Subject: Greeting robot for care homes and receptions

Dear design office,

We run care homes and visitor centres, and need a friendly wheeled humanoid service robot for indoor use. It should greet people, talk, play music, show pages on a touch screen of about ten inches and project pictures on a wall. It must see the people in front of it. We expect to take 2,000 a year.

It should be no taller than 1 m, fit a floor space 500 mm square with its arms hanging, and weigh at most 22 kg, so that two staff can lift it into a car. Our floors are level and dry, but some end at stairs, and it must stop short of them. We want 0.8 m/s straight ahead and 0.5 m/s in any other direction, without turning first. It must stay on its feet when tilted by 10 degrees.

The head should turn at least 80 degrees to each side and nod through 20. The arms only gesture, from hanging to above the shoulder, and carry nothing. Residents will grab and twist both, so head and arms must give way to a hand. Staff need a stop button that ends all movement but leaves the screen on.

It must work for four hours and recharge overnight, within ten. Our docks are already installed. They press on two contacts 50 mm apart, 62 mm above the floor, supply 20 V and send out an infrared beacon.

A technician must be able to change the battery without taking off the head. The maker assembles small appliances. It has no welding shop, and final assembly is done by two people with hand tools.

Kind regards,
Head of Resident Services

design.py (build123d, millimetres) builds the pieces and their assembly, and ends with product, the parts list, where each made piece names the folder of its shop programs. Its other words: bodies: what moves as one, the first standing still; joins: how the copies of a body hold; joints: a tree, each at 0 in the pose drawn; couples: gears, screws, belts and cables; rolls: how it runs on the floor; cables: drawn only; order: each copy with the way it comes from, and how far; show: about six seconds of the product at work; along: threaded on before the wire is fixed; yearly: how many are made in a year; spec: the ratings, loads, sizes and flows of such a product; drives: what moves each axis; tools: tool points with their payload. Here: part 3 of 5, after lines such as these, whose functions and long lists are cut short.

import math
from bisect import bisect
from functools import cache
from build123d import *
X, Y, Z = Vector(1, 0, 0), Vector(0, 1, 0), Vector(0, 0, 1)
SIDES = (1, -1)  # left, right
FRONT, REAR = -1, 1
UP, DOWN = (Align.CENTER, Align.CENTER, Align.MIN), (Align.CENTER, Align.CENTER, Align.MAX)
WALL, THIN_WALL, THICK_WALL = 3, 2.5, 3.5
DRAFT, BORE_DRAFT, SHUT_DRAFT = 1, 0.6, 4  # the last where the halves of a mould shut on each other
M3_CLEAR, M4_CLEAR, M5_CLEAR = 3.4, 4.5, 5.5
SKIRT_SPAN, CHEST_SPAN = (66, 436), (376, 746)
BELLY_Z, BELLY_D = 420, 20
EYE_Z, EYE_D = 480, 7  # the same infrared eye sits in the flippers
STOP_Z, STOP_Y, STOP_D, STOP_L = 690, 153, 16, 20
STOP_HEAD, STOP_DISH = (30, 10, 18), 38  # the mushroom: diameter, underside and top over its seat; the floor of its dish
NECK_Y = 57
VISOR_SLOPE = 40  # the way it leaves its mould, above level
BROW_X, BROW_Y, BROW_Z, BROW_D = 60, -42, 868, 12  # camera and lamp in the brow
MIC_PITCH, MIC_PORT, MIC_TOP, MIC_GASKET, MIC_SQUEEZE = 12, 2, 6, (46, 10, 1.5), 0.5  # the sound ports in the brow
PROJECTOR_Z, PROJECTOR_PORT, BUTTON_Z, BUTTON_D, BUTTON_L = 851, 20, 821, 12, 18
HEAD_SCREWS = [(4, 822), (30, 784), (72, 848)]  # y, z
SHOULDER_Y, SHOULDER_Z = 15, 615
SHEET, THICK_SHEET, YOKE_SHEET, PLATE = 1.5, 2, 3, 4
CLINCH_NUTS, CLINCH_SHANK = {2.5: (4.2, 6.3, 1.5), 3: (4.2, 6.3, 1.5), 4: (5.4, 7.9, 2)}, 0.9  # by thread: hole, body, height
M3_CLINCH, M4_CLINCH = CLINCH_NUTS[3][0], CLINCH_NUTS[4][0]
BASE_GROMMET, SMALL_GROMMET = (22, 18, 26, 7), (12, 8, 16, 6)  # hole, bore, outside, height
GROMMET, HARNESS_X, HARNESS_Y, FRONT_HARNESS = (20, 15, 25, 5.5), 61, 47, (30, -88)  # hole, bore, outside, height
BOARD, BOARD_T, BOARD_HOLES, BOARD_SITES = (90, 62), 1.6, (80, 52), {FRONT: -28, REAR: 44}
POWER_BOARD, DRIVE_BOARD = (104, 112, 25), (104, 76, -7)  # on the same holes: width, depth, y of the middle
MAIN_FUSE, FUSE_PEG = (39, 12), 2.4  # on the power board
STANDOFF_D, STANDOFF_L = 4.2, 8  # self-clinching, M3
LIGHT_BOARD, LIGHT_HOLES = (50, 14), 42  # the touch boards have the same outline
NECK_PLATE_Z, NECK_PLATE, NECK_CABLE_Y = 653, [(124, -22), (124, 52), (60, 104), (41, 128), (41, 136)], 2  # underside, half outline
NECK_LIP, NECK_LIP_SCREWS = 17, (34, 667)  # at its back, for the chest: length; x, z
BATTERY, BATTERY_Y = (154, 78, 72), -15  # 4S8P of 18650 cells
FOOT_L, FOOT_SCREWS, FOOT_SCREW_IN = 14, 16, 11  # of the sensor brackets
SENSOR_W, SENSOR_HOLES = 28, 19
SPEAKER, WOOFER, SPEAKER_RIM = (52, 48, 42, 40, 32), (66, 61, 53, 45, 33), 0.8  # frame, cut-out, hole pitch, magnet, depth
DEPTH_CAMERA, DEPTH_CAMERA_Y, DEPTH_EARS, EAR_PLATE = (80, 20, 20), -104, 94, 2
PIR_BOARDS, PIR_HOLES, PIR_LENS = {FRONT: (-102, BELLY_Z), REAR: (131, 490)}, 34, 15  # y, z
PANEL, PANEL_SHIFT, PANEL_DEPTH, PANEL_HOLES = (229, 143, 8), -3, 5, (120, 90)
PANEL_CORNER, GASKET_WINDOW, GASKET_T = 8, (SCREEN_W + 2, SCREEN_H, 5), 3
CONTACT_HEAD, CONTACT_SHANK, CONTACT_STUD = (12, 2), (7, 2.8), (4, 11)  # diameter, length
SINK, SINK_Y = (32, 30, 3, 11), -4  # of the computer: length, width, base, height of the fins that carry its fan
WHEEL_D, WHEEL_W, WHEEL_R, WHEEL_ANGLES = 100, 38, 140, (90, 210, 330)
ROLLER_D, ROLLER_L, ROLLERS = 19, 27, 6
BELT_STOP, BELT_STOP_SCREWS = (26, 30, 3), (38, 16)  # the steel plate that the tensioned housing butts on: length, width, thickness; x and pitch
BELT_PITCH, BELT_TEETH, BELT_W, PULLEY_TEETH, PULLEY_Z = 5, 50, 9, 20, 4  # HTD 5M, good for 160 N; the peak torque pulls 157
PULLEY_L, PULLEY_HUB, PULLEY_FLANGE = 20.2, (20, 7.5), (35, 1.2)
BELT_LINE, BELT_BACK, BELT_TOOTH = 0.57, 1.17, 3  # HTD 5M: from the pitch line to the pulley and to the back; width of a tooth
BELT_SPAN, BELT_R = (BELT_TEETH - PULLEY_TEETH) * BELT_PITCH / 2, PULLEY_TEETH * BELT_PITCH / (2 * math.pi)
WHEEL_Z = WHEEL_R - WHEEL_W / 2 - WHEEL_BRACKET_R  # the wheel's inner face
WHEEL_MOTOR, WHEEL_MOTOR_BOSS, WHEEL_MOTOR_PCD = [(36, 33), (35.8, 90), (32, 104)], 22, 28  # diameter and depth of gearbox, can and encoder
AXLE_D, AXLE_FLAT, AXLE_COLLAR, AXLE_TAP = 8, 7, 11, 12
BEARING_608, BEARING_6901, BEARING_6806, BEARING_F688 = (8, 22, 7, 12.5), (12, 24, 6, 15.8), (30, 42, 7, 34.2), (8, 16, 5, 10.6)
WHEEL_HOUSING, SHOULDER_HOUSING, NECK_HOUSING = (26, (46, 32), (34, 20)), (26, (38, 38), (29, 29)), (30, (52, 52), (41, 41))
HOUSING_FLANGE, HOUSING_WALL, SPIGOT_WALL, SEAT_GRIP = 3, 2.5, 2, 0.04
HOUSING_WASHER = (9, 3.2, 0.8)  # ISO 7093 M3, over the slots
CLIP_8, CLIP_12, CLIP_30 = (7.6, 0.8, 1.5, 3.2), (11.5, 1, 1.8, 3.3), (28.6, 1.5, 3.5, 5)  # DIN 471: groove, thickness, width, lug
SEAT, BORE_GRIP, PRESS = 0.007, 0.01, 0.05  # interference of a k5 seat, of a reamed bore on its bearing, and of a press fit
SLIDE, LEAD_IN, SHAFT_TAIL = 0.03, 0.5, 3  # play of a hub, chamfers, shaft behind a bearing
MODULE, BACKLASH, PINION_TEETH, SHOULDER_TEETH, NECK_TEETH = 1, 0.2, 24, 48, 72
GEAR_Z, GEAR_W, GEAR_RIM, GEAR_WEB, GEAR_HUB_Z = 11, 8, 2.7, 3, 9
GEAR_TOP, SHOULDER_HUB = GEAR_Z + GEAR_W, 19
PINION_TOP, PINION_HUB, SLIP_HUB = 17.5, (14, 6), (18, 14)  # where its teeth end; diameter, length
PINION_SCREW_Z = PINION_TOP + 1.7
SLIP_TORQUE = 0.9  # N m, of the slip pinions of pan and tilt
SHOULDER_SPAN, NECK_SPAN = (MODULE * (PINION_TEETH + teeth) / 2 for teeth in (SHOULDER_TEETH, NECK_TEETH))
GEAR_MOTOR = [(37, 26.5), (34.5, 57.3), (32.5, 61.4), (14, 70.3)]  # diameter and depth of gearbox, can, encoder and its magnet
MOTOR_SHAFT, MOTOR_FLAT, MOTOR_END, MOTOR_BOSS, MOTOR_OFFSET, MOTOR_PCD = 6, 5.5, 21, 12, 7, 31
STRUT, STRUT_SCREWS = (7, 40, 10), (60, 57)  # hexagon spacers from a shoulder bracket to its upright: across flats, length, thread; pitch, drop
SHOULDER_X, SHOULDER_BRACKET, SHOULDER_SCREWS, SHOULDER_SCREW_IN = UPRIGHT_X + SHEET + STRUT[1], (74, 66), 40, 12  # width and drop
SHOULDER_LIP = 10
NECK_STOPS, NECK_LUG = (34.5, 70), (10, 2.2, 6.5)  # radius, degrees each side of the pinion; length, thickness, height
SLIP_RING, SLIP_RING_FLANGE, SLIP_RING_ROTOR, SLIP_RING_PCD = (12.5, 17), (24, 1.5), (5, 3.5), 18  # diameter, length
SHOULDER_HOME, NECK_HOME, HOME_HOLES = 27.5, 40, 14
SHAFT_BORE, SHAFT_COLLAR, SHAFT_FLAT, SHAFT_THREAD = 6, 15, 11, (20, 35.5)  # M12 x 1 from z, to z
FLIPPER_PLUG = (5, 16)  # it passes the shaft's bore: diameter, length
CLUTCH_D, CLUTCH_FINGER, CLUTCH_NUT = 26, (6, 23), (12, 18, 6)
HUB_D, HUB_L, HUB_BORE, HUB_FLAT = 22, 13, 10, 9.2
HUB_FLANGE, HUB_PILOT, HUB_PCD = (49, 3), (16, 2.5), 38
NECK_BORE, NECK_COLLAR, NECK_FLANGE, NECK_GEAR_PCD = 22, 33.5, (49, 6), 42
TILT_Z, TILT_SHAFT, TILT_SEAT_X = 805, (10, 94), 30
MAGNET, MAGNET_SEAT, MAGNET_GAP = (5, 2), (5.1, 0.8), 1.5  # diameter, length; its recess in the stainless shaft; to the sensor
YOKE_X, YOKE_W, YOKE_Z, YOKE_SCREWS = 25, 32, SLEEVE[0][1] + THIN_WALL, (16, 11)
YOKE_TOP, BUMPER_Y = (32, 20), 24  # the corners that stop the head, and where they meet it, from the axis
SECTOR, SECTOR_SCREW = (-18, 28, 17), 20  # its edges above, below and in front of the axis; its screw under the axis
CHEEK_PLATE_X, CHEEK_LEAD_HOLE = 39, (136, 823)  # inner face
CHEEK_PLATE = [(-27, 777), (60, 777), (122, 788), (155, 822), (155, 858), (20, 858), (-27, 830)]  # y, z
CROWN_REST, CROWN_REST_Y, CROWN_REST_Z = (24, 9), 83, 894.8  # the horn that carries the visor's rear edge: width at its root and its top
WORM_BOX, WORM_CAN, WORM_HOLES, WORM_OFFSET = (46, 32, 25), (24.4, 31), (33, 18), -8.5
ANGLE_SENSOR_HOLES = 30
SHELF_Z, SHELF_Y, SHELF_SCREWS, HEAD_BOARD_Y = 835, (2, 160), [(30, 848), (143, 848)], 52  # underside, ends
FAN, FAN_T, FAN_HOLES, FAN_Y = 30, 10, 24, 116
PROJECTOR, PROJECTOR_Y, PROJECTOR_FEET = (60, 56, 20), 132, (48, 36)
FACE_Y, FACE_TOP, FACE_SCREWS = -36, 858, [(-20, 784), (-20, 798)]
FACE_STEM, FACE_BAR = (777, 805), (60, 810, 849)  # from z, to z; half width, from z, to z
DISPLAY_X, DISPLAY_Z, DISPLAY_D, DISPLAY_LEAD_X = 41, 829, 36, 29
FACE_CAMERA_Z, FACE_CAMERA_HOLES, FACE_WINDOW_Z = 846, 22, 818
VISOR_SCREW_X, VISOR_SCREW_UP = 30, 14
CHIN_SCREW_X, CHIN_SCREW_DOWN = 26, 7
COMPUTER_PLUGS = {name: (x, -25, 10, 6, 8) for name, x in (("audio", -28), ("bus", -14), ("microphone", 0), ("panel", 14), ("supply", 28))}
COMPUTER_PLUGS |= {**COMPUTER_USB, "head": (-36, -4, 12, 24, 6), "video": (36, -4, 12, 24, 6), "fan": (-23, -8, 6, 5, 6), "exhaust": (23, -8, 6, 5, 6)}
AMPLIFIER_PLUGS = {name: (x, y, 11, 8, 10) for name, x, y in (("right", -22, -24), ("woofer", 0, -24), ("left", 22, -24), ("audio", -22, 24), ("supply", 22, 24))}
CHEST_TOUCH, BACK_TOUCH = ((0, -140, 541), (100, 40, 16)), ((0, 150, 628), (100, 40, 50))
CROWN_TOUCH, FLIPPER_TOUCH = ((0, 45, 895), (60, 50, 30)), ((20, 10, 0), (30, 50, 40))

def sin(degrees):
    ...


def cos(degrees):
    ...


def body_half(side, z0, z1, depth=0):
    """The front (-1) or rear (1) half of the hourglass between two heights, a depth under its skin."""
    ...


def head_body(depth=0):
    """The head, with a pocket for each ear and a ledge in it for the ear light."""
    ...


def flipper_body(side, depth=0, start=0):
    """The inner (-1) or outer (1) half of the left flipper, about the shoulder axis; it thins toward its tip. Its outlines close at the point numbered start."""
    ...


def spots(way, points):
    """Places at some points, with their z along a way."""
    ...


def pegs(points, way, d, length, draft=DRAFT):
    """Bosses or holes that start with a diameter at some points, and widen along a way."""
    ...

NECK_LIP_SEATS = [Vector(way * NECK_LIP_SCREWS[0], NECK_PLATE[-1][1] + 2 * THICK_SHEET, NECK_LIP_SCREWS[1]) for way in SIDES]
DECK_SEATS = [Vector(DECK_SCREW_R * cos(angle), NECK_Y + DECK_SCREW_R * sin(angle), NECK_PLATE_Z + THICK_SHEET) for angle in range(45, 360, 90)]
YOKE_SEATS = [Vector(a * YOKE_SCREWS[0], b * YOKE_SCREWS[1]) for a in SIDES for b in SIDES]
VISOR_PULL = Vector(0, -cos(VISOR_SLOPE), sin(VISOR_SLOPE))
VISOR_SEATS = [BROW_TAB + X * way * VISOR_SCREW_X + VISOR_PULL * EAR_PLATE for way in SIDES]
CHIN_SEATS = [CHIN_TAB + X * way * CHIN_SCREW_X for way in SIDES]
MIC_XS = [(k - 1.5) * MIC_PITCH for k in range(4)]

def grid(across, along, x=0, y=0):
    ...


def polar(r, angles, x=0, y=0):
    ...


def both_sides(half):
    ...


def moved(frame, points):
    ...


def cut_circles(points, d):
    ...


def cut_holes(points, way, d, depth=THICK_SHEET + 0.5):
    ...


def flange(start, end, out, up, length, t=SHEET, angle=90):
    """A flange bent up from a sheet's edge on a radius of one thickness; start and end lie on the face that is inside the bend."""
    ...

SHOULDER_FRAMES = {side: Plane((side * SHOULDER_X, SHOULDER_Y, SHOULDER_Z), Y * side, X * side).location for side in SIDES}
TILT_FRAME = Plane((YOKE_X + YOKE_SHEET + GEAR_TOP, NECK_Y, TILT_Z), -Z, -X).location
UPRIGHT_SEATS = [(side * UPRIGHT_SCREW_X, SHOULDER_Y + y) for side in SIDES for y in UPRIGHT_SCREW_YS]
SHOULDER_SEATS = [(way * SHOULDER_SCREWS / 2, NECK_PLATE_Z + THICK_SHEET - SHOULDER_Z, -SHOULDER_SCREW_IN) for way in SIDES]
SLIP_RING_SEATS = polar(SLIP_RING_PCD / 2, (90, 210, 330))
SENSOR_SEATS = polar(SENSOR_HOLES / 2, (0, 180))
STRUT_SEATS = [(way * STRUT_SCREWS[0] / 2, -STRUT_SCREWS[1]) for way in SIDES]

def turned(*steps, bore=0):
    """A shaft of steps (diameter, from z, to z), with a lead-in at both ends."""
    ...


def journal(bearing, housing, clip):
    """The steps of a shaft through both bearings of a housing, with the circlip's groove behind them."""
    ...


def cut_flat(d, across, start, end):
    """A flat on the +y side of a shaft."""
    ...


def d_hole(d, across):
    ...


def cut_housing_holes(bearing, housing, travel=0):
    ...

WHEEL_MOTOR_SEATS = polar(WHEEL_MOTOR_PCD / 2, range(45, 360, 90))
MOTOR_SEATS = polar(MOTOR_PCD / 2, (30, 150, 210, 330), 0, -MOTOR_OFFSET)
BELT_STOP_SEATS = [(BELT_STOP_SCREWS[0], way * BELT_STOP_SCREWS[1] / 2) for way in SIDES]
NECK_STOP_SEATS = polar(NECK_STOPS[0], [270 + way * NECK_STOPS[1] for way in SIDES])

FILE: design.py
def home_seats(home):
    return polar(HOME_HOLES / 2, (0, 180), 0, home)


def cut_drive_holes(bearing, housing, span, home):
    """For a bearing housing, its gear motor and the home sensor."""
    cut_housing_holes(bearing, housing)
    with Locations((0, -span)):
        cut_circles([(0, 0)], MOTOR_BOSS + 0.3)
        cut_circles(MOTOR_SEATS, M3_CLEAR)
    cut_circles(home_seats(home), M3_CLINCH)


def make_shoulder_bracket():
    """A channel, held at the top by the neck plate and at the bottom by two struts, against a sideways pull on the flipper."""
    (width, drop), top = SHOULDER_BRACKET, NECK_PLATE_Z - SHOULDER_Z - 2 * THICK_SHEET
    with BuildPart() as bracket:
        with BuildSketch() as web:
            Polygon(*both_sides([(width / 2, -drop), (width / 2, top)]), align=None)
            fillet(web.vertices().group_by(Axis.Y)[0], 3)
            cut_drive_holes(BEARING_6901, SHOULDER_HOUSING, SHOULDER_SPAN, SHOULDER_HOME)
            cut_circles(STRUT_SEATS, M4_CLEAR)
        extrude(amount=THICK_SHEET)
        add(flange((-width / 2, top, 0), (width / 2, top, 0), Y, -Z, FOOT_L + 3, THICK_SHEET))
        for way in SIDES:
            add(flange((way * width / 2, 4 - drop, 0), (way * width / 2, top - 3, 0), X * way, -Z, SHOULDER_LIP, THICK_SHEET))
        cut_holes(SHOULDER_SEATS, Y, M4_CLINCH, 2 * THICK_SHEET + 1)
    return bracket.part


def make_neck_plate():
    (half, rear), top = NECK_PLATE[-1], NECK_PLATE_Z + THICK_SHEET
    with BuildPart() as plate:
        with BuildSketch(Plane.XY.offset(NECK_PLATE_Z)) as outline:
            Polygon(*both_sides(NECK_PLATE), align=None)
            fillet([corner for corner in outline.vertices() if corner.Y < rear - 1], 8)
            with Locations(Location((0, NECK_Y), 180)):
                cut_drive_holes(BEARING_6806, NECK_HOUSING, NECK_SPAN, NECK_HOME)
                cut_circles(NECK_STOP_SEATS, M5_CLEAR)
            cut_circles(UPRIGHT_SEATS, M3_CLEAR)
            cut_circles([p for frame in SHOULDER_FRAMES.values() for p in moved(frame, SHOULDER_SEATS)], M4_CLEAR)
            cut_circles(DECK_SEATS, M3_CLINCH)
            cut_circles([(0, NECK_CABLE_Y)], SMALL_GROMMET[0])
        extrude(amount=THICK_SHEET)
        add(flange((-half, rear, top), (half, rear, top), Y, Z, NECK_LIP, THICK_SHEET))
        cut_holes(NECK_LIP_SEATS, Y, M3_CLINCH)
    return plate.part


def gear_outline(teeth):
    """Involute teeth of 20 degrees, the first on +x."""
    pitch = MODULE * teeth / 2
    base, root, tip = pitch * cos(20), pitch - 1.25 * MODULE, pitch + MODULE

    def flank(r, way, tooth):
        roll = [math.tan(a) - a for a in (math.radians(20), math.acos(min(base / r, 1)))]
        half = math.degrees((math.pi * MODULE - BACKLASH) / (4 * pitch) + roll[0] - roll[1])
        return polar(r, [360 * tooth / teeth + way * half])[0]

    edges, low = [], max(base, root)
    for k in range(teeth):
        for way in SIDES:
            edges.append(Edge.make_three_point_arc(*[flank(r, way, k) for r in (low, pitch, tip)]))
            if low > root:
                edges.append(Edge.make_line(flank(root, way, k), flank(low, way, k)))
        edges += [Edge.make_line(flank(tip, -1, k), flank(tip, 1, k)), Edge.make_line(flank(root, 1, k), flank(root, -1, k + 1))]
    return Face(Wire(edges))


def gear_blank(teeth, hub_d=0, web_z=GEAR_TOP - GEAR_WEB):
    """A toothed rim on a web, with a hub that stands out toward the bearing."""
    rim = MODULE * (teeth - 2.5) - 2 * GEAR_RIM
    with BuildPart() as gear:
        extrude(Pos(0, 0, GEAR_Z) * gear_outline(teeth), amount=GEAR_W, dir=Z)
        add(pegs([(0, 0, web_z)], -Z, rim, GEAR_W) + pegs([(0, 0, web_z + GEAR_WEB)], Z, rim, GEAR_W), mode=Mode.SUBTRACT)
        if hub_d:
            add(pegs([(0, 0, GEAR_HUB_Z)], Z, hub_d, web_z - GEAR_HUB_Z) + pegs([(0, 0, GEAR_TOP)], -Z, hub_d, GEAR_TOP - web_z))
    return gear.part


PINION_D = MODULE * (PINION_TEETH + 2)


def pinion(hub_d, hub_l):
    """A set screw in its hub bears on the motor's flat."""
    with BuildPart() as gear:
        add(turned((PINION_D, GEAR_Z, PINION_TOP), (hub_d, PINION_TOP, PINION_TOP + hub_l), bore=MOTOR_SHAFT + SLIDE))
        extrude(gear_outline(PINION_TEETH), amount=PINION_TOP + hub_l, dir=Z, mode=Mode.INTERSECT)
        cut_holes([(0, hub_d / 2, PINION_SCREW_Z)], Y, 3, hub_d / 2)  # tapped
    return gear.part


def make_pinion():
    return pinion(*PINION_HUB)


def make_shoulder_gear():
    """It turns on its shaft when the clutch slips."""
    with BuildPart() as gear:
        add(gear_blank(SHOULDER_TEETH, SHOULDER_HUB, GEAR_Z + (GEAR_W - GEAR_WEB) / 2))
        add(pegs([Z * GEAR_TOP], -Z, BEARING_6901[0] + 0.15, GEAR_TOP, BORE_DRAFT), mode=Mode.SUBTRACT)
    return gear.part


NECK_GEAR_SEATS = polar(NECK_GEAR_PCD / 2, range(0, 360, 90))

def make_neck_gear():
    with BuildPart() as gear:
        add(gear_blank(NECK_TEETH))
        with BuildSketch(Plane.XY.offset(GEAR_Z)):  # the lug meets the heads of the stop screws and is the home flag
            with Locations((0, MODULE * (NECK_TEETH - 2.5) / 2 - GEAR_RIM + 0.15)):
                Rectangle(*NECK_LUG[:2], align=(Align.CENTER, Align.MIN))
        extrude(amount=-NECK_LUG[2], taper=DRAFT)
        cut_holes([(0, 0, GEAR_TOP)], Z, NECK_COLLAR + 0.1, GEAR_W)
        cut_holes([(*p, GEAR_TOP) for p in NECK_GEAR_SEATS], Z, M3_CLEAR, GEAR_W)
    return gear.part


def make_tilt_sector():
    """It is screwed fast to the yoke, with teeth 16 degrees past the head's stops. A hand on the head turns the slip pinion, and the angle sensor still reads true."""
    above, below, front = SECTOR
    with BuildPart() as sector:
        add(gear_blank(NECK_TEETH, BEARING_F688[3] + 0.2))
        with BuildSketch(Plane.XY.offset(GEAR_TOP)) as kept:
            Polygon((above, front), (above, -NECK_SPAN), (below, -NECK_SPAN), (below, front), align=None)
            fillet(kept.vertices(), 6)
        extrude(amount=-GEAR_TOP, taper=DRAFT, mode=Mode.INTERSECT)
        add(pegs([Z * GEAR_TOP], -Z, BEARING_F688[0] + 0.25, GEAR_TOP, BORE_DRAFT), mode=Mode.SUBTRACT)
        cut_holes([(SECTOR_SCREW, 0, GEAR_TOP)], Z, 4.2, GEAR_W)
    return sector.part


CLUTCH_Z = GEAR_HUB_Z - THICK_SHEET
HUB_Z = SHAFT_THREAD[1]
HUB_FLAT_Z, SHAFT_END = HUB_Z + 2, HUB_Z + HUB_L + 2
SHAFT_STEPS = [*journal(BEARING_6901, SHOULDER_HOUSING, CLIP_12), (SHAFT_COLLAR, THICK_SHEET, CLUTCH_Z), (BEARING_6901[0], CLUTCH_Z, HUB_Z), (HUB_BORE - SLIDE, HUB_Z, SHAFT_END)]


def make_shoulder_shaft():
    with BuildPart() as shaft:
        add(turned(*SHAFT_STEPS, bore=SHAFT_BORE))
        cut_flat(BEARING_6901[0], SHAFT_FLAT, CLUTCH_Z, SHAFT_END)
        cut_flat(HUB_BORE, HUB_FLAT, HUB_FLAT_Z, SHAFT_END)
    return shaft.part


def clutch_disc(finger=None):
    with BuildPart() as disc:
        with BuildSketch() as outline:
            Circle(CLUTCH_D / 2)
            if finger:
                Rectangle(*finger, align=(Align.CENTER, Align.MIN))
                fillet(outline.vertices().filter_by_position(Axis.Y, 1, finger[1]), 1.5)
            add(d_hole(BEARING_6901[0] + 0.2, SHAFT_FLAT + 0.2), mode=Mode.SUBTRACT)
        extrude(amount=THICK_SHEET)
    return disc.part


def make_clutch_plate():
    """Its finger is the home flag."""
    return clutch_disc(CLUTCH_FINGER)


def make_clutch_washer():
    return clutch_disc()


FLIPPER_HUB_SEATS = [(*p, HUB_L) for p in polar(HUB_PCD / 2, range(45, 360, 90))]


def make_flipper_hub():
    top = HUB_L + HUB_FLANGE[1]
    with BuildPart() as hub:
        add(turned((HUB_D, 0, HUB_L), (HUB_FLANGE[0], HUB_L, top), (HUB_PILOT[0], top, top + HUB_PILOT[1]), bore=HUB_BORE))
        cut_holes(FLIPPER_HUB_SEATS, Z, 3.2, HUB_FLANGE[1] + 1)
        cut_holes([(0, HUB_D / 2, HUB_L / 2)], Y, 4, HUB_D / 2)  # tapped
    return hub.part


NECK_TOP = GEAR_TOP + NECK_FLANGE[1]
NECK_STEPS = [*journal(BEARING_6806, NECK_HOUSING, CLIP_30), (NECK_COLLAR, THICK_SHEET, GEAR_TOP), (NECK_FLANGE[0], GEAR_TOP, NECK_TOP)]
NECK_FLANGE_SEATS = [(*tuple(p)[:2], NECK_TOP) for p in NECK_GEAR_SEATS + YOKE_SEATS]


def make_neck_tube():
    with BuildPart() as tube:
        add(turned(*NECK_STEPS, bore=NECK_BORE))
        cut_holes(NECK_FLANGE_SEATS, Z, 3, NECK_FLANGE[1] + 1)  # tapped
    return tube.part


def make_yoke_arm():
    """The left one, about the pan axis."""
    low, (reach, rise) = YOKE_Z + 2 * YOKE_SHEET, YOKE_TOP
    with BuildPart() as arm:
        with BuildSketch(Plane.YZ.offset(YOKE_X)) as web:
            Polygon(*both_sides([(YOKE_W / 2, low), (YOKE_W / 2, TILT_Z - rise), (reach, TILT_Z + rise / 2), (reach, TILT_Z + rise)]), align=None)
            fillet(web.vertices().filter_by_position(Axis.Y, low + 1, TILT_Z + rise), 2)
            cut_circles([(0, TILT_Z)], BEARING_F688[0])  # reamed
            cut_circles([(0, TILT_Z - SECTOR_SCREW)], M4_CLINCH)
        extrude(amount=YOKE_SHEET)
        add(flange((YOKE_X, -YOKE_W / 2, low), (YOKE_X, YOKE_W / 2, low), -Z, -X, YOKE_X - YOKE_SHEET - NECK_BORE / 2, YOKE_SHEET))
        cut_holes([p + Z * YOKE_Z for p in YOKE_SEATS[:2]], Z, M3_CLEAR, YOKE_SHEET + 1)
    return arm.part


TILT_STEPS = [(BEARING_F688[0] + PRESS, YOKE_X, TILT_SEAT_X), (BEARING_F688[0] + SEAT, TILT_SEAT_X, TILT_SHAFT[1] / 2)]  # for a yoke arm, and for a bearing


def make_tilt_shaft():
    """Of austenitic steel, and long enough to carry the magnet clear of the bearing."""
    with BuildPart() as shaft:
        add(turned(*[(d, -end, -start) for d, start, end in TILT_STEPS[::-1]], (TILT_SHAFT[0], -YOKE_X, YOKE_X), *TILT_STEPS))
        cut_holes([(0, 0, -TILT_SHAFT[1] / 2)], -Z, *MAGNET_SEAT)
    return shaft.part


MAGNET_X = TILT_SHAFT[1] / 2 - MAGNET_SEAT[1]
WORM_FRAME = TILT_FRAME * Pos(0, -NECK_SPAN, TILT_FRAME.position.X - CHEEK_PLATE_X - THICK_SHEET)
WORM_SEATS = grid(*WORM_HOLES, WORM_OFFSET)
ANGLE_SENSOR_SEATS = polar(ANGLE_SENSOR_HOLES / 2, (0, 180), NECK_Y, TILT_Z)


def make_cheek_plate():
    """The same on both sides: it has the holes for the worm motor and for the angle sensor."""
    with BuildPart() as plate:
        with BuildSketch(Plane.YZ) as outline:
            Polygon(*CHEEK_PLATE, align=None)
            fillet(outline.vertices(), 6)
            (root, tip), edge = CROWN_REST, max(z for _, z in CHEEK_PLATE)
            Polygon(*[(CROWN_REST_Y + u, z) for u, z in both_sides([(root / 2, edge), (tip / 2, CROWN_REST_Z)])], align=None)
            fillet(outline.vertices().group_by(Axis.Y)[-1], 3)
            cut_circles([(NECK_Y, TILT_Z)], BEARING_F688[1] - BORE_GRIP)  # reamed
            cut_circles([(NECK_Y + NECK_SPAN, TILT_Z)], 11)
            cut_circles([(p.Y, p.Z) for p in moved(WORM_FRAME, WORM_SEATS)] + SHELF_SCREWS + FACE_SCREWS + HEAD_SCREWS[-1:], M3_CLEAR)
            cut_circles(HEAD_SCREWS[:-1] + ANGLE_SENSOR_SEATS, M3_CLINCH)
            cut_circles([CHEEK_LEAD_HOLE], SMALL_GROMMET[0])
        extrude(amount=THICK_SHEET)
    return plate.part


FAN_SEATS = grid(FAN_HOLES, FAN_HOLES, 0, FAN_Y)[1::2]


def make_head_shelf():
    half, top, (front, rear) = CHEEK_PLATE_X - 2 * SHEET, SHELF_Z + SHEET, SHELF_Y
    with BuildPart() as shelf:
        with BuildSketch(Plane.XY.offset(SHELF_Z)) as floor:
            Polygon(*both_sides([(half, front), (half, rear)]), align=None)
            fillet(floor.vertices(), 3)
            cut_circles(grid(*BOARD_HOLES[::-1], 0, HEAD_BOARD_Y), STANDOFF_D)
            cut_circles([(0, FAN_Y)], FAN_HOLES)
            cut_circles([p + Y * NECK_Y for p in YOKE_SEATS], 8)  # a driver reaches the yoke's screws, and the head's frame lifts off in one
            cut_circles(FAN_SEATS, M3_CLINCH)
            cut_circles(grid(*PROJECTOR_FEET, 0, PROJECTOR_Y), M3_CLEAR)
        extrude(amount=SHEET)
        for side in SIDES:
            add(flange(*[(side * half, y + reach, top) for (y, _), reach in zip(SHELF_SCREWS, (-8, 8))], X * side, Z, 17))
            cut_holes([(side * CHEEK_PLATE_X, *p) for p in SHELF_SCREWS + HEAD_SCREWS[-1:]], X, M3_CLINCH)
        add(flange((-11, rear, SHELF_Z), (11, rear, SHELF_Z), Y, -Z, SHELF_Z - BUTTON_Z + 8))
        cut_holes([(0, rear + SHEET, BUTTON_Z)], Y, BUTTON_D + 0.2)
    return shelf.part


FACE_CAMERA_SEATS = polar(FACE_CAMERA_HOLES / 2, (0, 180), 0, FACE_CAMERA_Z)


def make_face_plate():
    half, back, (wide, low, high), brow = CHEEK_PLATE_X - 2 * SHEET, FACE_Y + SHEET, FACE_BAR, VISOR_SCREW_X + 6
    with BuildPart() as plate:
        with BuildSketch(Plane.XZ.offset(-back)) as web:
            Polygon(*both_sides([(half, FACE_STEM[0]), (half, low), (wide, low), (wide, high), (brow, high), (brow, FACE_TOP)]), align=None)
            fillet(web.vertices().filter_by_position(Axis.Y, low, high), 3)
            with Locations((0, FACE_WINDOW_Z)):
                RectangleRounded(30, 30, 6, mode=Mode.SUBTRACT)
            cut_circles(polar(DISPLAY_LEAD_X, (0, 180), 0, DISPLAY_Z), 8)
            cut_circles(FACE_CAMERA_SEATS, M3_CLINCH)
        extrude(amount=SHEET)
        for side in SIDES:
            add(flange(*[(side * half, back, z) for z in FACE_STEM], X * side, Y, FACE_SCREWS[0][0] - back + 5))
            cut_holes([(side * CHEEK_PLATE_X, *p) for p in FACE_SCREWS], X, M3_CLINCH)
        add(flange((-brow, back, FACE_TOP), (brow, back, FACE_TOP), Z, Y, VISOR_SCREW_UP + 5, angle=VISOR_SLOPE))
        add(flange(*[(way * (CHIN_SCREW_X + 6), FACE_Y, FACE_STEM[0]) for way in SIDES], -Z, -Y, CHIN_SCREW_DOWN + 5, angle=VISOR_SLOPE))
        cut_holes(VISOR_SEATS + CHIN_SEATS, VISOR_PULL, 3.2, EAR_PLATE + 2 * SHEET)
    return plate.part


def make_charge_contact():
    return turned((CONTACT_STUD[0], -CONTACT_STUD[1], -CONTACT_SHANK[1]), (CONTACT_SHANK[0], -CONTACT_SHANK[1], 0), (CONTACT_HEAD[0], 0, CONTACT_HEAD[1]))


def board(size, holes):
    width, depth, y = (*size, 0)[:3]
    with BuildPart() as bare:
        with BuildSketch():
            with Locations((0, y)):
                RectangleRounded(width, depth, 2)
            cut_circles(holes, 3.2)
        extrude(amount=BOARD_T)
    return bare.part


def make_power_board():
    with BuildPart() as bare:
        add(board(POWER_BOARD, grid(*BOARD_HOLES)))
        cut_holes([(*MAIN_FUSE, 0)], Z, FUSE_PEG)
    return bare.part


def make_drive_board():
    return board(DRIVE_BOARD, grid(*BOARD_HOLES))


def make_head_board():
    return board(BOARD, grid(*BOARD_HOLES))


def make_light_board():
    return board(LIGHT_BOARD, polar(LIGHT_HOLES / 2, (0, 180)))


def make_touch_board():
    return board(LIGHT_BOARD, polar(LIGHT_HOLES / 2, (0, 180)))


# Bought parts


def stack(steps, x=0, y=0):
    """Cylinders (diameter, depth) under z = 0."""
    with Locations((x, y)):
        for d, depth in steps:
            Cylinder(d / 2, depth, align=DOWN)


def add_socket(at, way, width=13):
    """A keyed socket for a lead, with its mouth at a point."""
    with Locations(Plane(at, Y if way.X else X, way)):
        Box(width + 2, 6.8, 6, align=DOWN)
        Box(width, 5.2, 1, align=DOWN, mode=Mode.SUBTRACT)
        with Locations((0, 3)):
            Box(2, 1, 1, align=DOWN, mode=Mode.SUBTRACT)


def screw(d, length, head_d, head_h, tip=0.35, key=0):
    """With a cross recess, or a hexagon socket for a key."""
    with BuildPart() as bolt:
        with BuildSketch(Plane.XZ) as section:
            Polygon((0, -length), (max(d / 2 - tip, 0.3), -length), (d / 2, tip - length), (d / 2, 0), (head_d / 2, 0), (head_d / 2, head_h), (0, head_h), align=None)
            fillet(section.vertices().group_by(Axis.Y)[-1].sort_by(Axis.X)[-1], 0.4 if key else head_h / 2)
        revolve(axis=Axis.Z)
        with BuildSketch(Plane.XY.offset(head_h)):
            if key:
                RegularPolygon(key / 2, 6, major_radius=False)
            else:
                Rectangle(head_d / 2, 0.7)
                Rectangle(0.7, head_d / 2)
        extrude(amount=-head_h / 2, mode=Mode.SUBTRACT)
    return bolt.part


def make_pan_screw(d, length):
    return screw(d, length, *{2.5: (5, 2.1), 3: (5.6, 2.4)}[d])


def make_socket_screw(d, length):
    return screw(d, length, {4: 7, 5: 8.5}[d], d, 0.12 * d, d - 1)


def make_tapping_screw(d, length):
    return screw(d, length, *{2.9: (5.5, 2.4), 3.5: (6.6, 2.9)}[d], 0.8 * d)


def make_set_screw(d, length):
    with BuildPart() as bolt:
        add(turned((d, -length, 0)))
        with BuildSketch():
            RegularPolygon(d / 4, 6, major_radius=False)
        extrude(amount=-length / 3, mode=Mode.SUBTRACT)
    return bolt.part


def ring(outside, bore, height):
    with BuildPart() as part:
        Cylinder(outside / 2, height, align=UP)
        Hole(bore / 2)
    return part.part


def nut(d, across, height):
    with BuildPart() as part:
        with BuildSketch():
            RegularPolygon(across / 2, 6, major_radius=False)
            Circle(d / 2, mode=Mode.SUBTRACT)
        extrude(amount=height)
    return part.part


def make_large_washer():
    return ring(12, 4.3, 1)


def make_housing_washer():
    return ring(*HOUSING_WASHER)


def make_nut_m4():
    return nut(4, 7, 3.2)


def make_nut_m5():
    return nut(5, 8, 4.7)


def make_clutch_nut():
    return nut(*CLUTCH_NUT)


def make_clinch_nut(d):
    shank, body, height = CLINCH_NUTS[d]
    with BuildPart() as part:
        Cylinder(body / 2, height, align=UP)
        Cylinder(shank / 2, CLINCH_SHANK, align=DOWN)
        Hole(d / 2)
    return part.part


def make_standoff():
    return ring(STANDOFF_D, 3, STANDOFF_L)


def make_tilt_spacer():
    return ring(BEARING_F688[3] + 0.4, BEARING_F688[0] + 0.2, GEAR_TOP - GEAR_HUB_Z)


def spacer_size(bearing, housing):
    """Between the inner rings of a housing: outside, bore, length."""
    return int(bearing[3]), bearing[0] + 0.2, housing[0] + THICK_SHEET - 2 * bearing[2]


def make_bearing_spacer(bearing, housing):
    return ring(*spacer_size(bearing, housing))


def make_strut():
    across, length, thread_l = STRUT
    with BuildPart() as strut:
        with BuildSketch():
            RegularPolygon(across / 2, 6, major_radius=False)
        extrude(amount=length)
        for end, way in ((0, -Z), (length, Z)):
            cut_holes([Z * end], way, 4, thread_l)
    return strut.part


def make_slip_pinion():
    """Its teeth slip on its hub at a set torque; both are drawn as one piece"""
    return pinion(*SLIP_HUB)


def make_flipper_plug():
    """A keyed plug and its socket, mated; they are drawn as one piece"""
    d, length = FLIPPER_PLUG
    return turned((d - 1, -length / 2, -length / 4), (d, -length / 4, length / 4), (d - 1, length / 4, length / 2))


def make_magnet():
    with BuildPart() as magnet:
        Cylinder(MAGNET[0] / 2, MAGNET[1], align=UP)
    return magnet.part


def make_bumper():
    with BuildPart() as bumper:
        Cone(4.2, 5, 3, align=DOWN)
    return bumper.part


def grommet(hole, bore, outside, height, panel):
    with BuildPart() as bush:
        Cylinder(outside / 2, height)
        fillet(bush.edges().filter_by(GeomType.CIRCLE), 0.8)
        Cylinder(outside, panel, mode=Mode.SUBTRACT)
        Cylinder(hole / 2, panel)
        Hole(bore / 2)
    return bush.part


def make_grommet():
    return grommet(*GROMMET, SHEET)


def make_base_grommet():
    return grommet(*BASE_GROMMET, PLATE)


def make_small_grommet():
    return grommet(*SMALL_GROMMET, THICK_SHEET)


def make_disc_spring(size):
    outside, bore, t, height = size
    with BuildPart() as spring:
        with BuildSketch(Plane.XZ):
            Polygon((outside / 2, 0), (outside / 2, t), (bore / 2, height), (bore / 2, height - t), align=None)
        revolve(axis=Axis.Z)
    return spring.part


def make_circlip(clip):
    groove, t, width, lug = clip
    with BuildPart() as part:
        with BuildSketch():
            with Locations((0, width / 5)):
                Circle(groove / 2 + 0.8 * width)
            with Locations((0, -groove / 2)):
                Rectangle(3 * lug, 2 * lug)
            Circle(groove / 2 + lug, mode=Mode.INTERSECT)
            Circle(groove / 2, mode=Mode.SUBTRACT)
            Rectangle(0.8 * lug, groove + lug, align=(Align.CENTER, Align.MAX), mode=Mode.SUBTRACT)
            cut_circles([(way * 0.9 * lug, -math.sqrt(((groove + lug) / 2) ** 2 - (0.9 * lug) ** 2)) for way in SIDES], lug / 2.5)
        extrude(amount=t)
    return part.part


def make_inner_ring(bearing):
    bore, _, width, outside = bearing
    with BuildPart() as part:
        add(ring(outside, bore, width))
        chamfer(part.edges().filter_by(GeomType.CIRCLE).group_by(SortBy.RADIUS)[0], 0.3)
    return part.part


def make_outer_ring(bearing, flange_d=0):
    """With the balls and shields."""
    _, outside, width, inner = bearing
    with BuildPart() as part:
        Cylinder(outside / 2, width, align=UP)
        chamfer(part.edges().filter_by(GeomType.CIRCLE), 0.3)
        if flange_d:
            Cylinder(flange_d / 2, 1, align=UP)
        with Locations((0, 0, 0), (0, 0, width)):
            Cylinder((outside + inner) / 4 + 1, 0.6, mode=Mode.SUBTRACT)
        Hole(inner / 2 + 0.1)
    return part.part


def d_shaft(d, across, start, flat_from, end):
    with BuildPart() as shaft:
        add(turned((d, start, end)))
        cut_flat(d, across, flat_from, end)
    return shaft.part


WHEEL_MOTOR_PLUG = (-WHEEL_MOTOR[-1][0] / 2 - 3, 0, 7 - WHEEL_MOTOR[-1][1])


def make_wheel_motor():
    with BuildPart() as motor:
        stack(WHEEL_MOTOR)
        Cylinder(WHEEL_MOTOR_BOSS / 2, 2.5, align=UP)
        cut_holes([(*p, 0) for p in WHEEL_MOTOR_SEATS], Z, 3, 7)
        Hole(AXLE_D / 2 + 0.05, 7.1)
        add_socket(WHEEL_MOTOR_PLUG, -X)
    return motor.part


def make_wheel_motor_shaft():
    return d_shaft(AXLE_D, AXLE_FLAT, -7, PULLEY_Z + 1, 20)


GEAR_MOTOR_PLUG = (0, -MOTOR_OFFSET - 11, -GEAR_MOTOR[-2][1] - 5.5)
GEAR_MOTOR_HOLES = polar(MOTOR_PCD / 2, range(30, 360, 60), 0, -MOTOR_OFFSET)


def make_gear_motor():
    with BuildPart() as motor:
        stack(GEAR_MOTOR, 0, -MOTOR_OFFSET)
        cut_holes([(*p, 0) for p in GEAR_MOTOR_HOLES], Z, 3, 4)
        Cylinder(MOTOR_BOSS / 2, 6, align=UP)
        Hole(MOTOR_SHAFT / 2 + 0.03, 6)
        add_socket(GEAR_MOTOR_PLUG, -Z)
    return motor.part


def make_gear_motor_shaft():
    return d_shaft(MOTOR_SHAFT, MOTOR_FLAT, -5.9, GEAR_HUB_Z, MOTOR_END)


WORM_PLUG = Vector(WORM_OFFSET - WORM_BOX[0] / 2 - WORM_CAN[1] - 4, 0, -WORM_BOX[2] / 2)


def make_worm_motor():
    with BuildPart() as motor:
        with BuildSketch():
            with Locations((WORM_OFFSET, 0)):
                RectangleRounded(*WORM_BOX[:2], 3)
        extrude(amount=-WORM_BOX[2])
        Cylinder(5, 0.8, align=UP)
        add(pegs([WORM_PLUG + X * 4], X, *WORM_CAN, 0))
        add_socket(WORM_PLUG, -X, 6)
        cut_holes([(*p, 0) for p in WORM_SEATS], Z, 3, 5)
        Hole(MOTOR_SHAFT / 2 + 0.05, 20)
    return motor.part


def make_worm_motor_shaft():
    return d_shaft(MOTOR_SHAFT, MOTOR_FLAT, -19.9, 3, MOTOR_END - GEAR_TOP + CHEEK_PLATE_X + THICK_SHEET - YOKE_X - YOKE_SHEET)


PULLEY_SCREWS = [(Y, AXLE_FLAT - AXLE_D / 2), (-X, AXLE_D / 2)]  # one bears on the flat


def make_pulley():
    (hub_d, hub_l), (flange_d, flange_t) = PULLEY_HUB, PULLEY_FLANGE
    with BuildPart() as pulley:
        with BuildSketch(Plane.XY.offset(hub_l)):
            Circle(BELT_R - BELT_LINE)
            with PolarLocations(BELT_R - BELT_LINE, PULLEY_TEETH):
                SlotOverall(BELT_TOOTH + 1.4, BELT_TOOTH + 0.3, mode=Mode.SUBTRACT)
        extrude(amount=PULLEY_L - hub_l)
        with Locations((0, 0, hub_l), (0, 0, PULLEY_L - flange_t)):
            Cylinder(flange_d / 2, flange_t, align=UP)
        Cylinder(hub_d / 2, hub_l, align=UP)
        with Locations(Rot(180, 0, 0)):
            CounterSinkHole(AXLE_D / 2, AXLE_D / 2 + 0.3)
        add([pegs([Z * hub_l / 2], way, 4, hub_d, 0)[0] for way, _ in PULLEY_SCREWS], mode=Mode.SUBTRACT)
    return pulley.part


def make_belt():
    """Round the motor's pulley at the origin and the axle's on +x."""
    def point(s, r):
        half, s = divmod(s, BELT_TEETH * BELT_PITCH / 2)
        turn = math.degrees(max(s - BELT_SPAN, 0) / BELT_R)
        x, y = min(s, BELT_SPAN) + r * sin(turn), r * cos(turn)
        return (BELT_SPAN - x, -y) if half else (x, y)

    with BuildPart() as belt:
        with BuildSketch():
            with Locations((BELT_SPAN / 2, 0)):
                SlotCenterToCenter(BELT_SPAN, 2 * (BELT_R + BELT_BACK))
                SlotCenterToCenter(BELT_SPAN, 2 * (BELT_R - BELT_LINE) + 0.02, mode=Mode.SUBTRACT)
            with Locations(*[point(k * BELT_PITCH, BELT_R - 2 * BELT_LINE) for k in range(BELT_TEETH)]):
                Circle(BELT_TOOTH / 2)
        extrude(amount=BELT_W / 2, both=True)
    return belt.part


ROLLER_PLACES = [Rot(0, 0, 360 / ROLLERS * (k + row / 2)) * Pos(0, (ROLLER_D - WHEEL_D) / 2, WHEEL_W * (1 + 2 * row) / 4) * Rot(0, 90, 0) for row in (0, 1) for k in range(ROLLERS)]


def make_omni_wheel():
    with BuildPart() as wheel:
        for row in (0, 1):
            with BuildSketch(Plane.XY.offset(WHEEL_W * (1 + 2 * row) / 4)):
                Circle(WHEEL_D / 2 - 3)
                with PolarLocations((WHEEL_D - ROLLER_D) / 2, ROLLERS, 30 + 180 / ROLLERS * row):
                    Rectangle(ROLLER_D + 2, ROLLER_L + 0.6, mode=Mode.SUBTRACT)
                with PolarLocations(WHEEL_D / 4 - 2, ROLLERS, 180 / ROLLERS * row):
                    Circle(6, mode=Mode.SUBTRACT)
            extrude(amount=ROLLER_D / 2 - 3, both=True)
        with Locations(*ROLLER_PLACES):
            Cylinder(1.5, ROLLER_L + 4)
        with Locations((0, 0, WHEEL_W)):
            Cylinder(14, WHEEL_W, align=DOWN)
            Cylinder(PULLEY_HUB[0] / 2, WHEEL_Z + WHEEL_W - PULLEY_Z - PULLEY_L, align=DOWN)
        extrude(d_hole(AXLE_D, AXLE_FLAT + SLIDE), amount=WHEEL_W, both=True, mode=Mode.SUBTRACT)
    return wheel.part


def make_omni_wheel_rollers():
    """Each turns on its own pin; all twelve are drawn as one piece that is fast to the wheel"""
    end = math.sqrt(WHEEL_D**2 - ROLLER_L**2) / 2 - (WHEEL_D - ROLLER_D) / 2
    with BuildPart() as roller:
        with BuildSketch(Plane.XZ):
            with BuildLine():
                ThreePointArc((end, -ROLLER_L / 2), (ROLLER_D / 2, 0), (end, ROLLER_L / 2))
                Polyline((end, ROLLER_L / 2), (1.55, ROLLER_L / 2), (1.55, -ROLLER_L / 2), (end, -ROLLER_L / 2))
            make_face()
        revolve(axis=Axis.Z)
    with BuildPart() as rollers:
        with Locations(*ROLLER_PLACES):
            add(roller.part)
    return rollers.part


def make_slip_ring():
    """Its rotor turns with the flipper's leads; it is drawn in one piece with the case"""
    with BuildPart() as capsule:
        stack([SLIP_RING, SLIP_RING_FLANGE])
        cut_holes(SLIP_RING_SEATS, Z, 2.8)
        Cylinder(SLIP_RING_ROTOR[0] / 2, SLIP_RING_ROTOR[1], align=UP)
    return capsule.part


BATTERY_PLUG, THERMISTOR_PLUG = ((x, BATTERY[1] / 2 + 5, BATTERY[2] - 30) for x in (HARNESS_X, HARNESS_X - 20))


def make_battery():
    with BuildPart() as pack:
        Box(*BATTERY, align=UP)
        fillet(pack.edges(), 5)
        add_socket(BATTERY_PLUG, Y, 16)
        add_socket(THERMISTOR_PLUG, Y, 6)
    return pack.part


def speaker_plug(size):
    return 0, -size[3] / 4, -size[4] - 4


def make_speaker(size):
    frame, cut_out, pitch, magnet, depth = size
    mouth, tray = cut_out / 2 - 1.5, depth - 14
    with BuildPart() as speaker:
        with BuildSketch():
            Circle(frame / 2)
            RectangleRounded(pitch + 7, pitch + 7, 3.5)
            cut_circles(grid(pitch, pitch), M3_CLEAR)
            Circle(mouth, mode=Mode.SUBTRACT)
        extrude(amount=SPEAKER_RIM)
        with BuildSketch(Plane.XZ):  # magnet, basket, roll, cone and dust cap
            Polygon((0, -depth), (magnet / 2, -depth), (magnet / 2, -tray), (mouth + 0.9, 0), (mouth, SPEAKER_RIM), (mouth - 2, 2.6), (mouth - 4, SPEAKER_RIM), (9, 4 - tray), (5, 6.5 - tray), (0, 7 - tray), align=None)
        revolve(axis=Axis.Z)
        add_socket(speaker_plug(size), -Z, 6)
    return speaker.part


def eared_case(size, pitch, width):
    """A sensor's case on a strip with two screw holes."""
    with BuildSketch(mode=Mode.PRIVATE) as strip:
        SlotCenterToCenter(pitch, width)
        cut_circles(polar(pitch / 2, (0, 180)), 3.2)
    with BuildPart() as case:
        extrude(strip.sketch, amount=EAR_PLATE)
        Box(*size, align=UP)
    return case.part


RANGE_PLUG, HOME_LEAD, DEPTH_PLUG, PIR_PLUG, PANEL_PLUG = (0, 10, 4), (0, 3.5, 5), (-25, 0, -9), (0, 0, -6), (0, 0, -4)


def make_range_sensor():
    with BuildPart() as sensor:
        add(eared_case((12, 12, 8), SENSOR_HOLES, 7))
        with Locations((-3, 0, 8), (3, 0, 8)):
            Cylinder(2.2, 1.2)
        add_socket(RANGE_PLUG, Y, 6)
    return sensor.part


def make_home_sensor():
    with BuildPart() as sensor:
        add(eared_case((7, 7, 8.4), HOME_HOLES, 6.4))
        cut_holes([(way * 1.6, -3.5, 6) for way in SIDES], Y, 2.4, 0.5)  # lamp and eye
    return sensor.part


def make_depth_camera():
    with BuildPart() as camera:
        with Locations((0, 0, -EAR_PLATE)):
            add(eared_case((DEPTH_CAMERA[0], DEPTH_CAMERA[1], 16), DEPTH_EARS, 9))
            Box(*DEPTH_CAMERA[:2], DEPTH_CAMERA[2] - 16, align=DOWN)
        with Locations(*[(x, 0, 14) for x in (-28, 0, 28)]):
            Cylinder(4.5, 4)
        add_socket(DEPTH_PLUG, -Z)
    return camera.part


def make_presence_sensor():
    with BuildPart() as sensor:
        with BuildSketch():
            RectangleRounded(PIR_HOLES + 7, BELLY_D + 4, 2)
            cut_circles(polar(PIR_HOLES / 2, (0, 180)), 3.2)
        extrude(amount=-BOARD_T)
        Cylinder(BELLY_D / 2, PIR_LENS, align=UP)
        fillet(sensor.edges().group_by(Axis.Z)[-1], 2)
        add_socket(PIR_PLUG, -Z, 7)
    return sensor.part


def lens_barrel(d, length):
    with BuildPart() as barrel:
        Cylinder(d / 2, length, align=DOWN)
        fillet(barrel.edges().group_by(Axis.Z)[-1], d / 8)
        Cylinder(d / 4, 0.6, mode=Mode.SUBTRACT)
    return barrel.part


def make_infrared_eye():
    return lens_barrel(EYE_D, 8)


def make_brow_camera():
    return lens_barrel(BROW_D, 11)


def make_brow_lamp():
    return lens_barrel(BROW_D, 9)


def make_microphone():
    with BuildPart() as capsule:
        Cylinder(3, 2.7, align=DOWN)
        Hole(0.4, 0.5)
    return capsule.part


def make_face_camera():
    with BuildPart() as camera:
        add(eared_case((14, 14, 6), FACE_CAMERA_HOLES, 7))
        with Locations((0, 0, 14)):
            add(lens_barrel(10, 8))
    return camera.part


def make_microphone_array():
    with BuildPart() as array:
        add(eared_case((4 * MIC_PITCH, 12, MIC_TOP - 2), 2 * VISOR_SCREW_X, 7))
        with Locations(*[(x, 0, MIC_TOP) for x in MIC_XS]):
            Cylinder(3, 2, align=DOWN)
            Hole(0.5, 0.5)
    return array.part


def make_eye_display():
    with BuildPart() as display:
        Cylinder(DISPLAY_D / 2, 4.5, align=UP)
        with Locations((0, 0, 4.5)):
            Cylinder(DISPLAY_D / 2 - 1.8, 0.4, mode=Mode.SUBTRACT)
    return display.part


def make_angle_sensor():
    depth = MAGNET_X + MAGNET[1] + MAGNET_GAP - CHEEK_PLATE_X - THICK_SHEET
    with BuildPart() as sensor:
        add(eared_case((8, 8, EAR_PLATE), ANGLE_SENSOR_HOLES, 8))
        Cylinder(11, depth + 2.5, align=UP)
        Hole(9, depth)
    return sensor.part


PROJECTOR_LIFT = PROJECTOR_Z - SHELF_Z - SHEET - PROJECTOR[2] / 2
PROJECTOR_PLUGS = [(side * 15, -10, PROJECTOR_LIFT + PROJECTOR[2] + 2) for side in SIDES]  # video, supply


def make_projector():
    with BuildPart() as projector:
        with Locations((0, 0, PROJECTOR_LIFT)):
            Box(*PROJECTOR, align=UP)
        fillet(projector.edges().filter_by(Axis.Z), 3)
        with Locations((0, 0, PROJECTOR_LIFT)):
            with GridLocations(4, 0, 9, 1):
                Box(1.2, PROJECTOR[1] - 8, PROJECTOR_LIFT - 1, align=DOWN)  # heat sink
        with Locations(*grid(*PROJECTOR_FEET)):
            Cylinder(3.5, PROJECTOR_LIFT, align=UP)
            Hole(1.5, 6)
        with Locations(*spots(Y, [(0, PROJECTOR[1] / 2 + 10, PROJECTOR_LIFT + PROJECTOR[2] / 2)])):
            add(lens_barrel(PROJECTOR_PORT - 2, 10))
        for mouth in PROJECTOR_PLUGS:
            add_socket(mouth, Z)
    return projector.part


def make_fan(size=FAN, pitch=FAN_HOLES):
    hub, bore = size / 5 + 2, size / 2 - 1.2
    with BuildPart() as fan:
        with BuildSketch():
            RectangleRounded(size, size, 2.5)
            cut_circles(grid(pitch, pitch), 3.2)
            Circle(bore, mode=Mode.SUBTRACT)
        extrude(amount=FAN_T)
        Cylinder(hub, FAN_T - 0.5, align=UP)
        with PolarLocations((hub + bore) / 2, 3):
            Box(bore - hub + 1.2, 3, 1.8, align=UP)
        with PolarLocations((hub + bore) / 2 - 0.9, 7):
            with Locations(Location((0, 0, 6), (40, 0, 0))):
                Box(bore - hub - 0.2, 7, 0.7)
    return fan.part


def make_panel():
    with BuildPart() as panel:
        with BuildSketch():
            RectangleRounded(*PANEL[:2], PANEL_CORNER)
        extrude(amount=PANEL[2])
        cut_holes([(*p, 0) for p in grid(*PANEL_HOLES)], Z, 3, 4.5)
        add_socket(PANEL_PLUG, -Z, 20)
    return panel.part


def module(parts):
    """A bought board with the hole pattern of the trays, and its larger parts (x, y, length, width, height)."""
    with BuildPart() as card:
        add(board(BOARD, grid(*BOARD_HOLES)))
        for x, y, *size in parts:
            with Locations((x, y, BOARD_T)):
                Box(*size, align=UP)
    return card.part


SINK_SEATS = grid(FAN_HOLES, FAN_HOLES, 0, SINK_Y)


def make_computer():
    length, width, base, high = SINK
    fins = [(x, SINK_Y, 1.2, width, high) for x in range(-15, 16, 3)]
    with BuildPart() as card:
        add(module([(0, SINK_Y, length, width, base), *fins, *COMPUTER_PLUGS.values()]))
        with Locations(*[(*p, BOARD_T + high) for p in SINK_SEATS]):
            Box(6, 6, high, align=DOWN)
            Hole(1.5, 7)
    return card.part


def make_amplifier():
    return module([(0, 0, 36, 24, 12), *AMPLIFIER_PLUGS.values()])


def push_button(barrel, depth, thread_l, head_h):
    with BuildPart() as body:
        stack([(barrel, thread_l), (barrel - 2, depth)])
        Cylinder(barrel / 2 + 1, head_h, align=UP)
        add(push_button_cap(barrel, 2 * head_h, 0.05), mode=Mode.SUBTRACT)
        add_socket((0, 0, -depth - 4), -Z, 5)
    return body.part

def push_button_cap(barrel, high, play=0):
    """A collar keeps it in the barrel."""
    with BuildPart() as cap:
        with Locations((0, 0, -3)):
            Cylinder(barrel / 2 - 2 + play, high + 3, align=UP)
            Cylinder(barrel / 2 - 1.2 + play, 1 + play, align=UP)
        fillet(cap.edges().group_by(Axis.Z)[-1], 0.5)
    return cap.part


def make_stop_switch():
    return push_button(STOP_D, STOP_L, 12, 5)


def make_stop_switch_cap():
    d, underside, top = STOP_HEAD
    with BuildPart() as cap:
        with Locations((0, 0, underside)):
            Cylinder(d / 2, top - underside, align=UP)
        fillet(cap.edges().group_by(Axis.Z)[-1], 5)
        add(push_button_cap(STOP_D, underside + 1))
    return cap.part


def make_stop_switch_nut():
    return nut(STOP_D, STOP_D + 2, 3)


def make_power_button():
    return push_button(BUTTON_D, BUTTON_L, 12, 1.5)


def make_power_button_cap():
    return push_button_cap(BUTTON_D, 9.5)


def make_power_button_nut():
    return nut(BUTTON_D, BUTTON_D + 2, 3)


def electrode(body, wall, centre, size):
    """Foil that is stuck to the inside of a shell."""
    with BuildPart() as foil:
        with Locations(centre):
            Box(*size)
        add(body(wall + 0.1), mode=Mode.INTERSECT)
        add(body(wall + 0.4), mode=Mode.SUBTRACT)
    return foil.part


def make_chest_electrode():
    return electrode(lambda depth: body_half(FRONT, *CHEST_SPAN, depth), WALL, *CHEST_TOUCH)


def make_back_electrode():
    return electrode(lambda depth: body_half(REAR, *CHEST_SPAN, depth), WALL, *BACK_TOUCH)


def make_crown_electrode():
    return electrode(head_body, THIN_WALL, *CROWN_TOUCH)


@cache
def make_flipper_electrode_left():
    return electrode(lambda depth: flipper_body(1, depth), THIN_WALL, *FLIPPER_TOUCH)


def make_flipper_electrode_right():
    return mirror(make_flipper_electrode_left(), Plane.YZ)


# Assembly

PLACES, BODIES, JOINS, JOINTS, COUPLES, DRIVES = {}, {"frame": []}, [], [], [], []
HERE = Location()
HAND = {1: "left", -1: "right"}
SLIP_PEAK = round(0.9 * SLIP_TORQUE * NECK_TEETH / PINION_TEETH, 1)  # N m at the head, after the gears' losses


def numbers(vector):
    return [round(value, 4) + 0.0 for value in Vector(vector)]


def heading(frame, way):
    return numbers((frame * Pos(way)).position - frame.position)


class Job:
    """Steps of assembly in a frame of their own. Each notes the place and the body of the copies that it puts."""

    def __init__(self, name, frame=HERE, body="frame"):
        self.name, self.frame, self.body, self.steps = name, frame, body, []

    def note(self, piece, place=HERE, body=None):
        PLACES.setdefault(piece, []).append(self.frame * place)
        copy = f"{piece}-{len(PLACES[piece])}"
        BODIES.setdefault(body or self.body, []).append(copy)
        return copy

    def step(self, copies, way, travel):
        self.steps.append({"put": list(copies), "from": heading(self.frame, way), "travel": travel})
        return copies

    def put(self, piece, place=HERE, way=Z, travel=60, body=None, **joins):
        """One copy, or one at each of several places; press=, glue= or snap= names what it is joined to."""
        copies = self.step([self.note(piece, each, body) for each in (place if isinstance(place, list) else [place])], way, travel)
        JOINS.extend([copy, other, how] for copy in copies for how, other in joins.items())
        return copies[0]

    def unit(self, pieces, place=HERE, way=Z, travel=60, body=None):
        return self.step([self.note(piece, place, body) for piece in pieces], way, travel)

    def screw(self, piece, seats, way, z=0, travel=25, body=None):
        """Screws whose heads bear on some seats; a seat of two numbers lies at z."""
        self.put(piece, spots(way, [(*seat, z)[:3] for seat in seats]), way, travel, body)

    def clinch(self, sheet, seats, way, z=0, d=3):
        """Nuts that are pressed into the face of a sheet which looks along a way, before anything else goes on it."""
        self.put(f"Clinch nut M{d}", spots(way, [(*seat, z)[:3] for seat in seats]), way, 8, press=sheet)

    def then_aside(self, move):
        """The last step's way in has a second leg, further out."""
        step = self.steps[-1]
        step["path"] = [numbers(Vector(step.pop("from")) * step.pop("travel")), heading(self.frame, move)]

    def beside(self, frame, body="frame"):
        """Further steps of this job, in another frame."""
        job = Job(self.name, frame, body)
        job.steps = self.steps
        return job

    def take(self, job, way, travel):
        self.steps.append({"group": job.name, "steps": job.steps})
        self.step([f"@{job.name}"], way, travel)


def hinge(name, on, frame, axis=Z, span=None):
    JOINTS.append({"name": name, "type": "hinge", "on": on, "moves": name, "at": numbers(frame.position), "axis": heading(frame, axis), **({"range": list(span)} if span else {})})


def fit_housing(job, bracket, kind, bearing, housing, slotted=False):
    """A housing with its two bearings, screwed to the back of its bracket. Gives the inner rings; the spacer between them takes the shaft's press past the balls."""
    job.clinch(bracket, grid(*housing[2]), Z, THICK_SHEET)
    block = Job(f"{job.name} housing", job.frame)
    seat, rings = block.put(f"{kind} housing"), []
    for z, way in ((THICK_SHEET - bearing[2], Z), (-housing[0], -Z)):
        if rings:
            block.put(f"{kind} bearing spacer", Pos(0, 0, z + bearing[2]), way, 40, job.name)
        outer, inner = block.step([block.note(f"{kind} bearing outer ring", Pos(0, 0, z)), block.note(f"{kind} bearing inner ring", Pos(0, 0, z), job.name)], way, 20)
        JOINS.append([outer, seat, "press"])
        rings.append(inner)
    job.take(block, -Z, 30)
    if slotted:
        job.put("Housing washer", spots(-Z, [(*p, -HOUSING_FLANGE) for p in grid(*housing[2])]), -Z, 40)
    job.screw("Screw M3x8", grid(*housing[2]), -Z, -HOUSING_FLANGE - HOUSING_WASHER[2] * slotted, 40)
    return rings


def fit_shaft(job, piece, kind, rings, housing, clip, turn=HERE):
    shaft = job.put(piece, turn, Z, 50, job.name)
    JOINS.extend([inner, shaft, "press"] for inner in rings)
    job.put(f"{kind} circlip", Pos(0, 0, -housing[0] - clip[1]), -Z, 15, job.name, snap=shaft)
    return shaft


def fit_pinion(job, piece, place, body):
    """A pinion on its motor's shaft, with its set screw on the flat."""
    hub = job.beside(place, body)
    gear = hub.put(piece, HERE, Z, 25)
    hub.screw("Set screw M3x4", [(0, MOTOR_FLAT - MOTOR_SHAFT / 2 + 4, PINION_SCREW_Z)], Y, travel=10)
    return gear


def fit_gear_motor(job, piece, span, home):
    """Home sensor, gear motor and pinion of a shoulder or of the neck."""
    at, rotor = Pos(0, -span), f"{job.name} motor"
    turn = at * Rot(0, 0, 90 + 180 / PINION_TEETH)
    job.put("Home sensor", Pos(0, home, THICK_SHEET), Z, 20)
    job.screw("Screw M3x6", home_seats(home), Z, THICK_SHEET + EAR_PLATE)
    motor = job.step([job.note("Gear motor", at), job.note("Gear motor shaft", turn, rotor)], -Z, 60)
    job.screw("Screw M3x5", [(x, y - span) for x, y in MOTOR_SEATS], Z, THICK_SHEET)
    return motor, fit_pinion(job, piece, job.frame * turn, rotor)


def geared(name, on, frame, axis, span, teeth, motor, pair, **rating):
    """A joint, the hinge of its motor's shaft, and the gears between them. A motor that rides on the moving link rolls round its gear."""
    riding = on != "frame"
    hinge(name, on, frame, axis, span)
    hinge(f"{name} motor", name if riding else on, frame * Pos(0, -MODULE * (teeth + PINION_TEETH) / 2), axis)
    COUPLES.append({"follows": f"{name} motor", "drive": name, "ratio": (1 if riding else -1) * teeth / PINION_TEETH, "between": list(pair)})
    DRIVES.append({"joint": name, "by": list(motor), **rating})


def wheel_unit(name, frame):
    job, rotor, far = Job(name, frame), f"{name} motor", Pos(BELT_SPAN, 0)
    bracket = job.put("Wheel bracket")
    job.clinch(bracket, BELT_STOP_SEATS, Z, THICK_SHEET, 4)
    rings = fit_housing(job, bracket, "Wheel", BEARING_608, WHEEL_HOUSING, slotted=True)
    fit_shaft(job, "Axle", "Wheel", rings, WHEEL_HOUSING, CLIP_8)
    motor = job.step([job.note("Wheel motor", far), job.note("Wheel motor shaft", far, rotor)], -Z, 40)
    job.screw("Screw M3x8", [(BELT_SPAN + x, y) for x, y in WHEEL_MOTOR_SEATS], Z, THICK_SHEET)
    belting, pulleys = Job(f"{name} belt", frame), []
    for place, body in ((far, rotor), (HERE, name)):
        hub = belting.beside(frame * place * Pos(0, 0, PULLEY_Z), body)
        pulleys.append(hub.put("Pulley"))
        for way, tip in PULLEY_SCREWS:
            hub.screw("Set screw M4x6", [way * (tip + 6) + Z * PULLEY_HUB[1] / 2], way, travel=10)
    belt = belting.note("Belt", far * Pos(0, 0, PULLEY_Z + (PULLEY_L + PULLEY_HUB[1]) / 2) * Rot(0, 0, 180))
    belting.steps.append({"put": [belt], "in_place": "wound"})  # it is endless, and is slipped over the flanges
    job.take(belting, Z, 70)
    job.put("Belt stop", HERE, -Z, 40)
    job.screw("Screw M4x8", BELT_STOP_SEATS, -Z, -BELT_STOP[2], 40)
    tyre = job.unit(["Omni wheel", "Omni wheel rollers"], Pos(0, 0, WHEEL_Z), Z, 50, name)[1]
    job.put("Large washer", Pos(0, 0, WHEEL_Z + WHEEL_W), Z, 20, name)
    job.screw("Screw M4x10", [(0, 0)], Z, WHEEL_Z + WHEEL_W + 1, body=name)
    hinge(name, "frame", frame)
    hinge(rotor, "frame", frame * far)
    COUPLES.append({"follows": rotor, "drive": name, "between": pulleys, "belt": belt})
    DRIVES.append({"joint": name, "by": motor, "rated": 0.85, "peak": 2.5, "speed": 800})
    return job, tyre


def sensor_unit(name, frame, bracket):
    job = Job(name, frame)
    job.put(bracket)
    job.put("Range sensor", HERE, Z, 20)
    job.screw("Screw M3x5", SENSOR_SEATS, Z, EAR_PLATE)
    return job
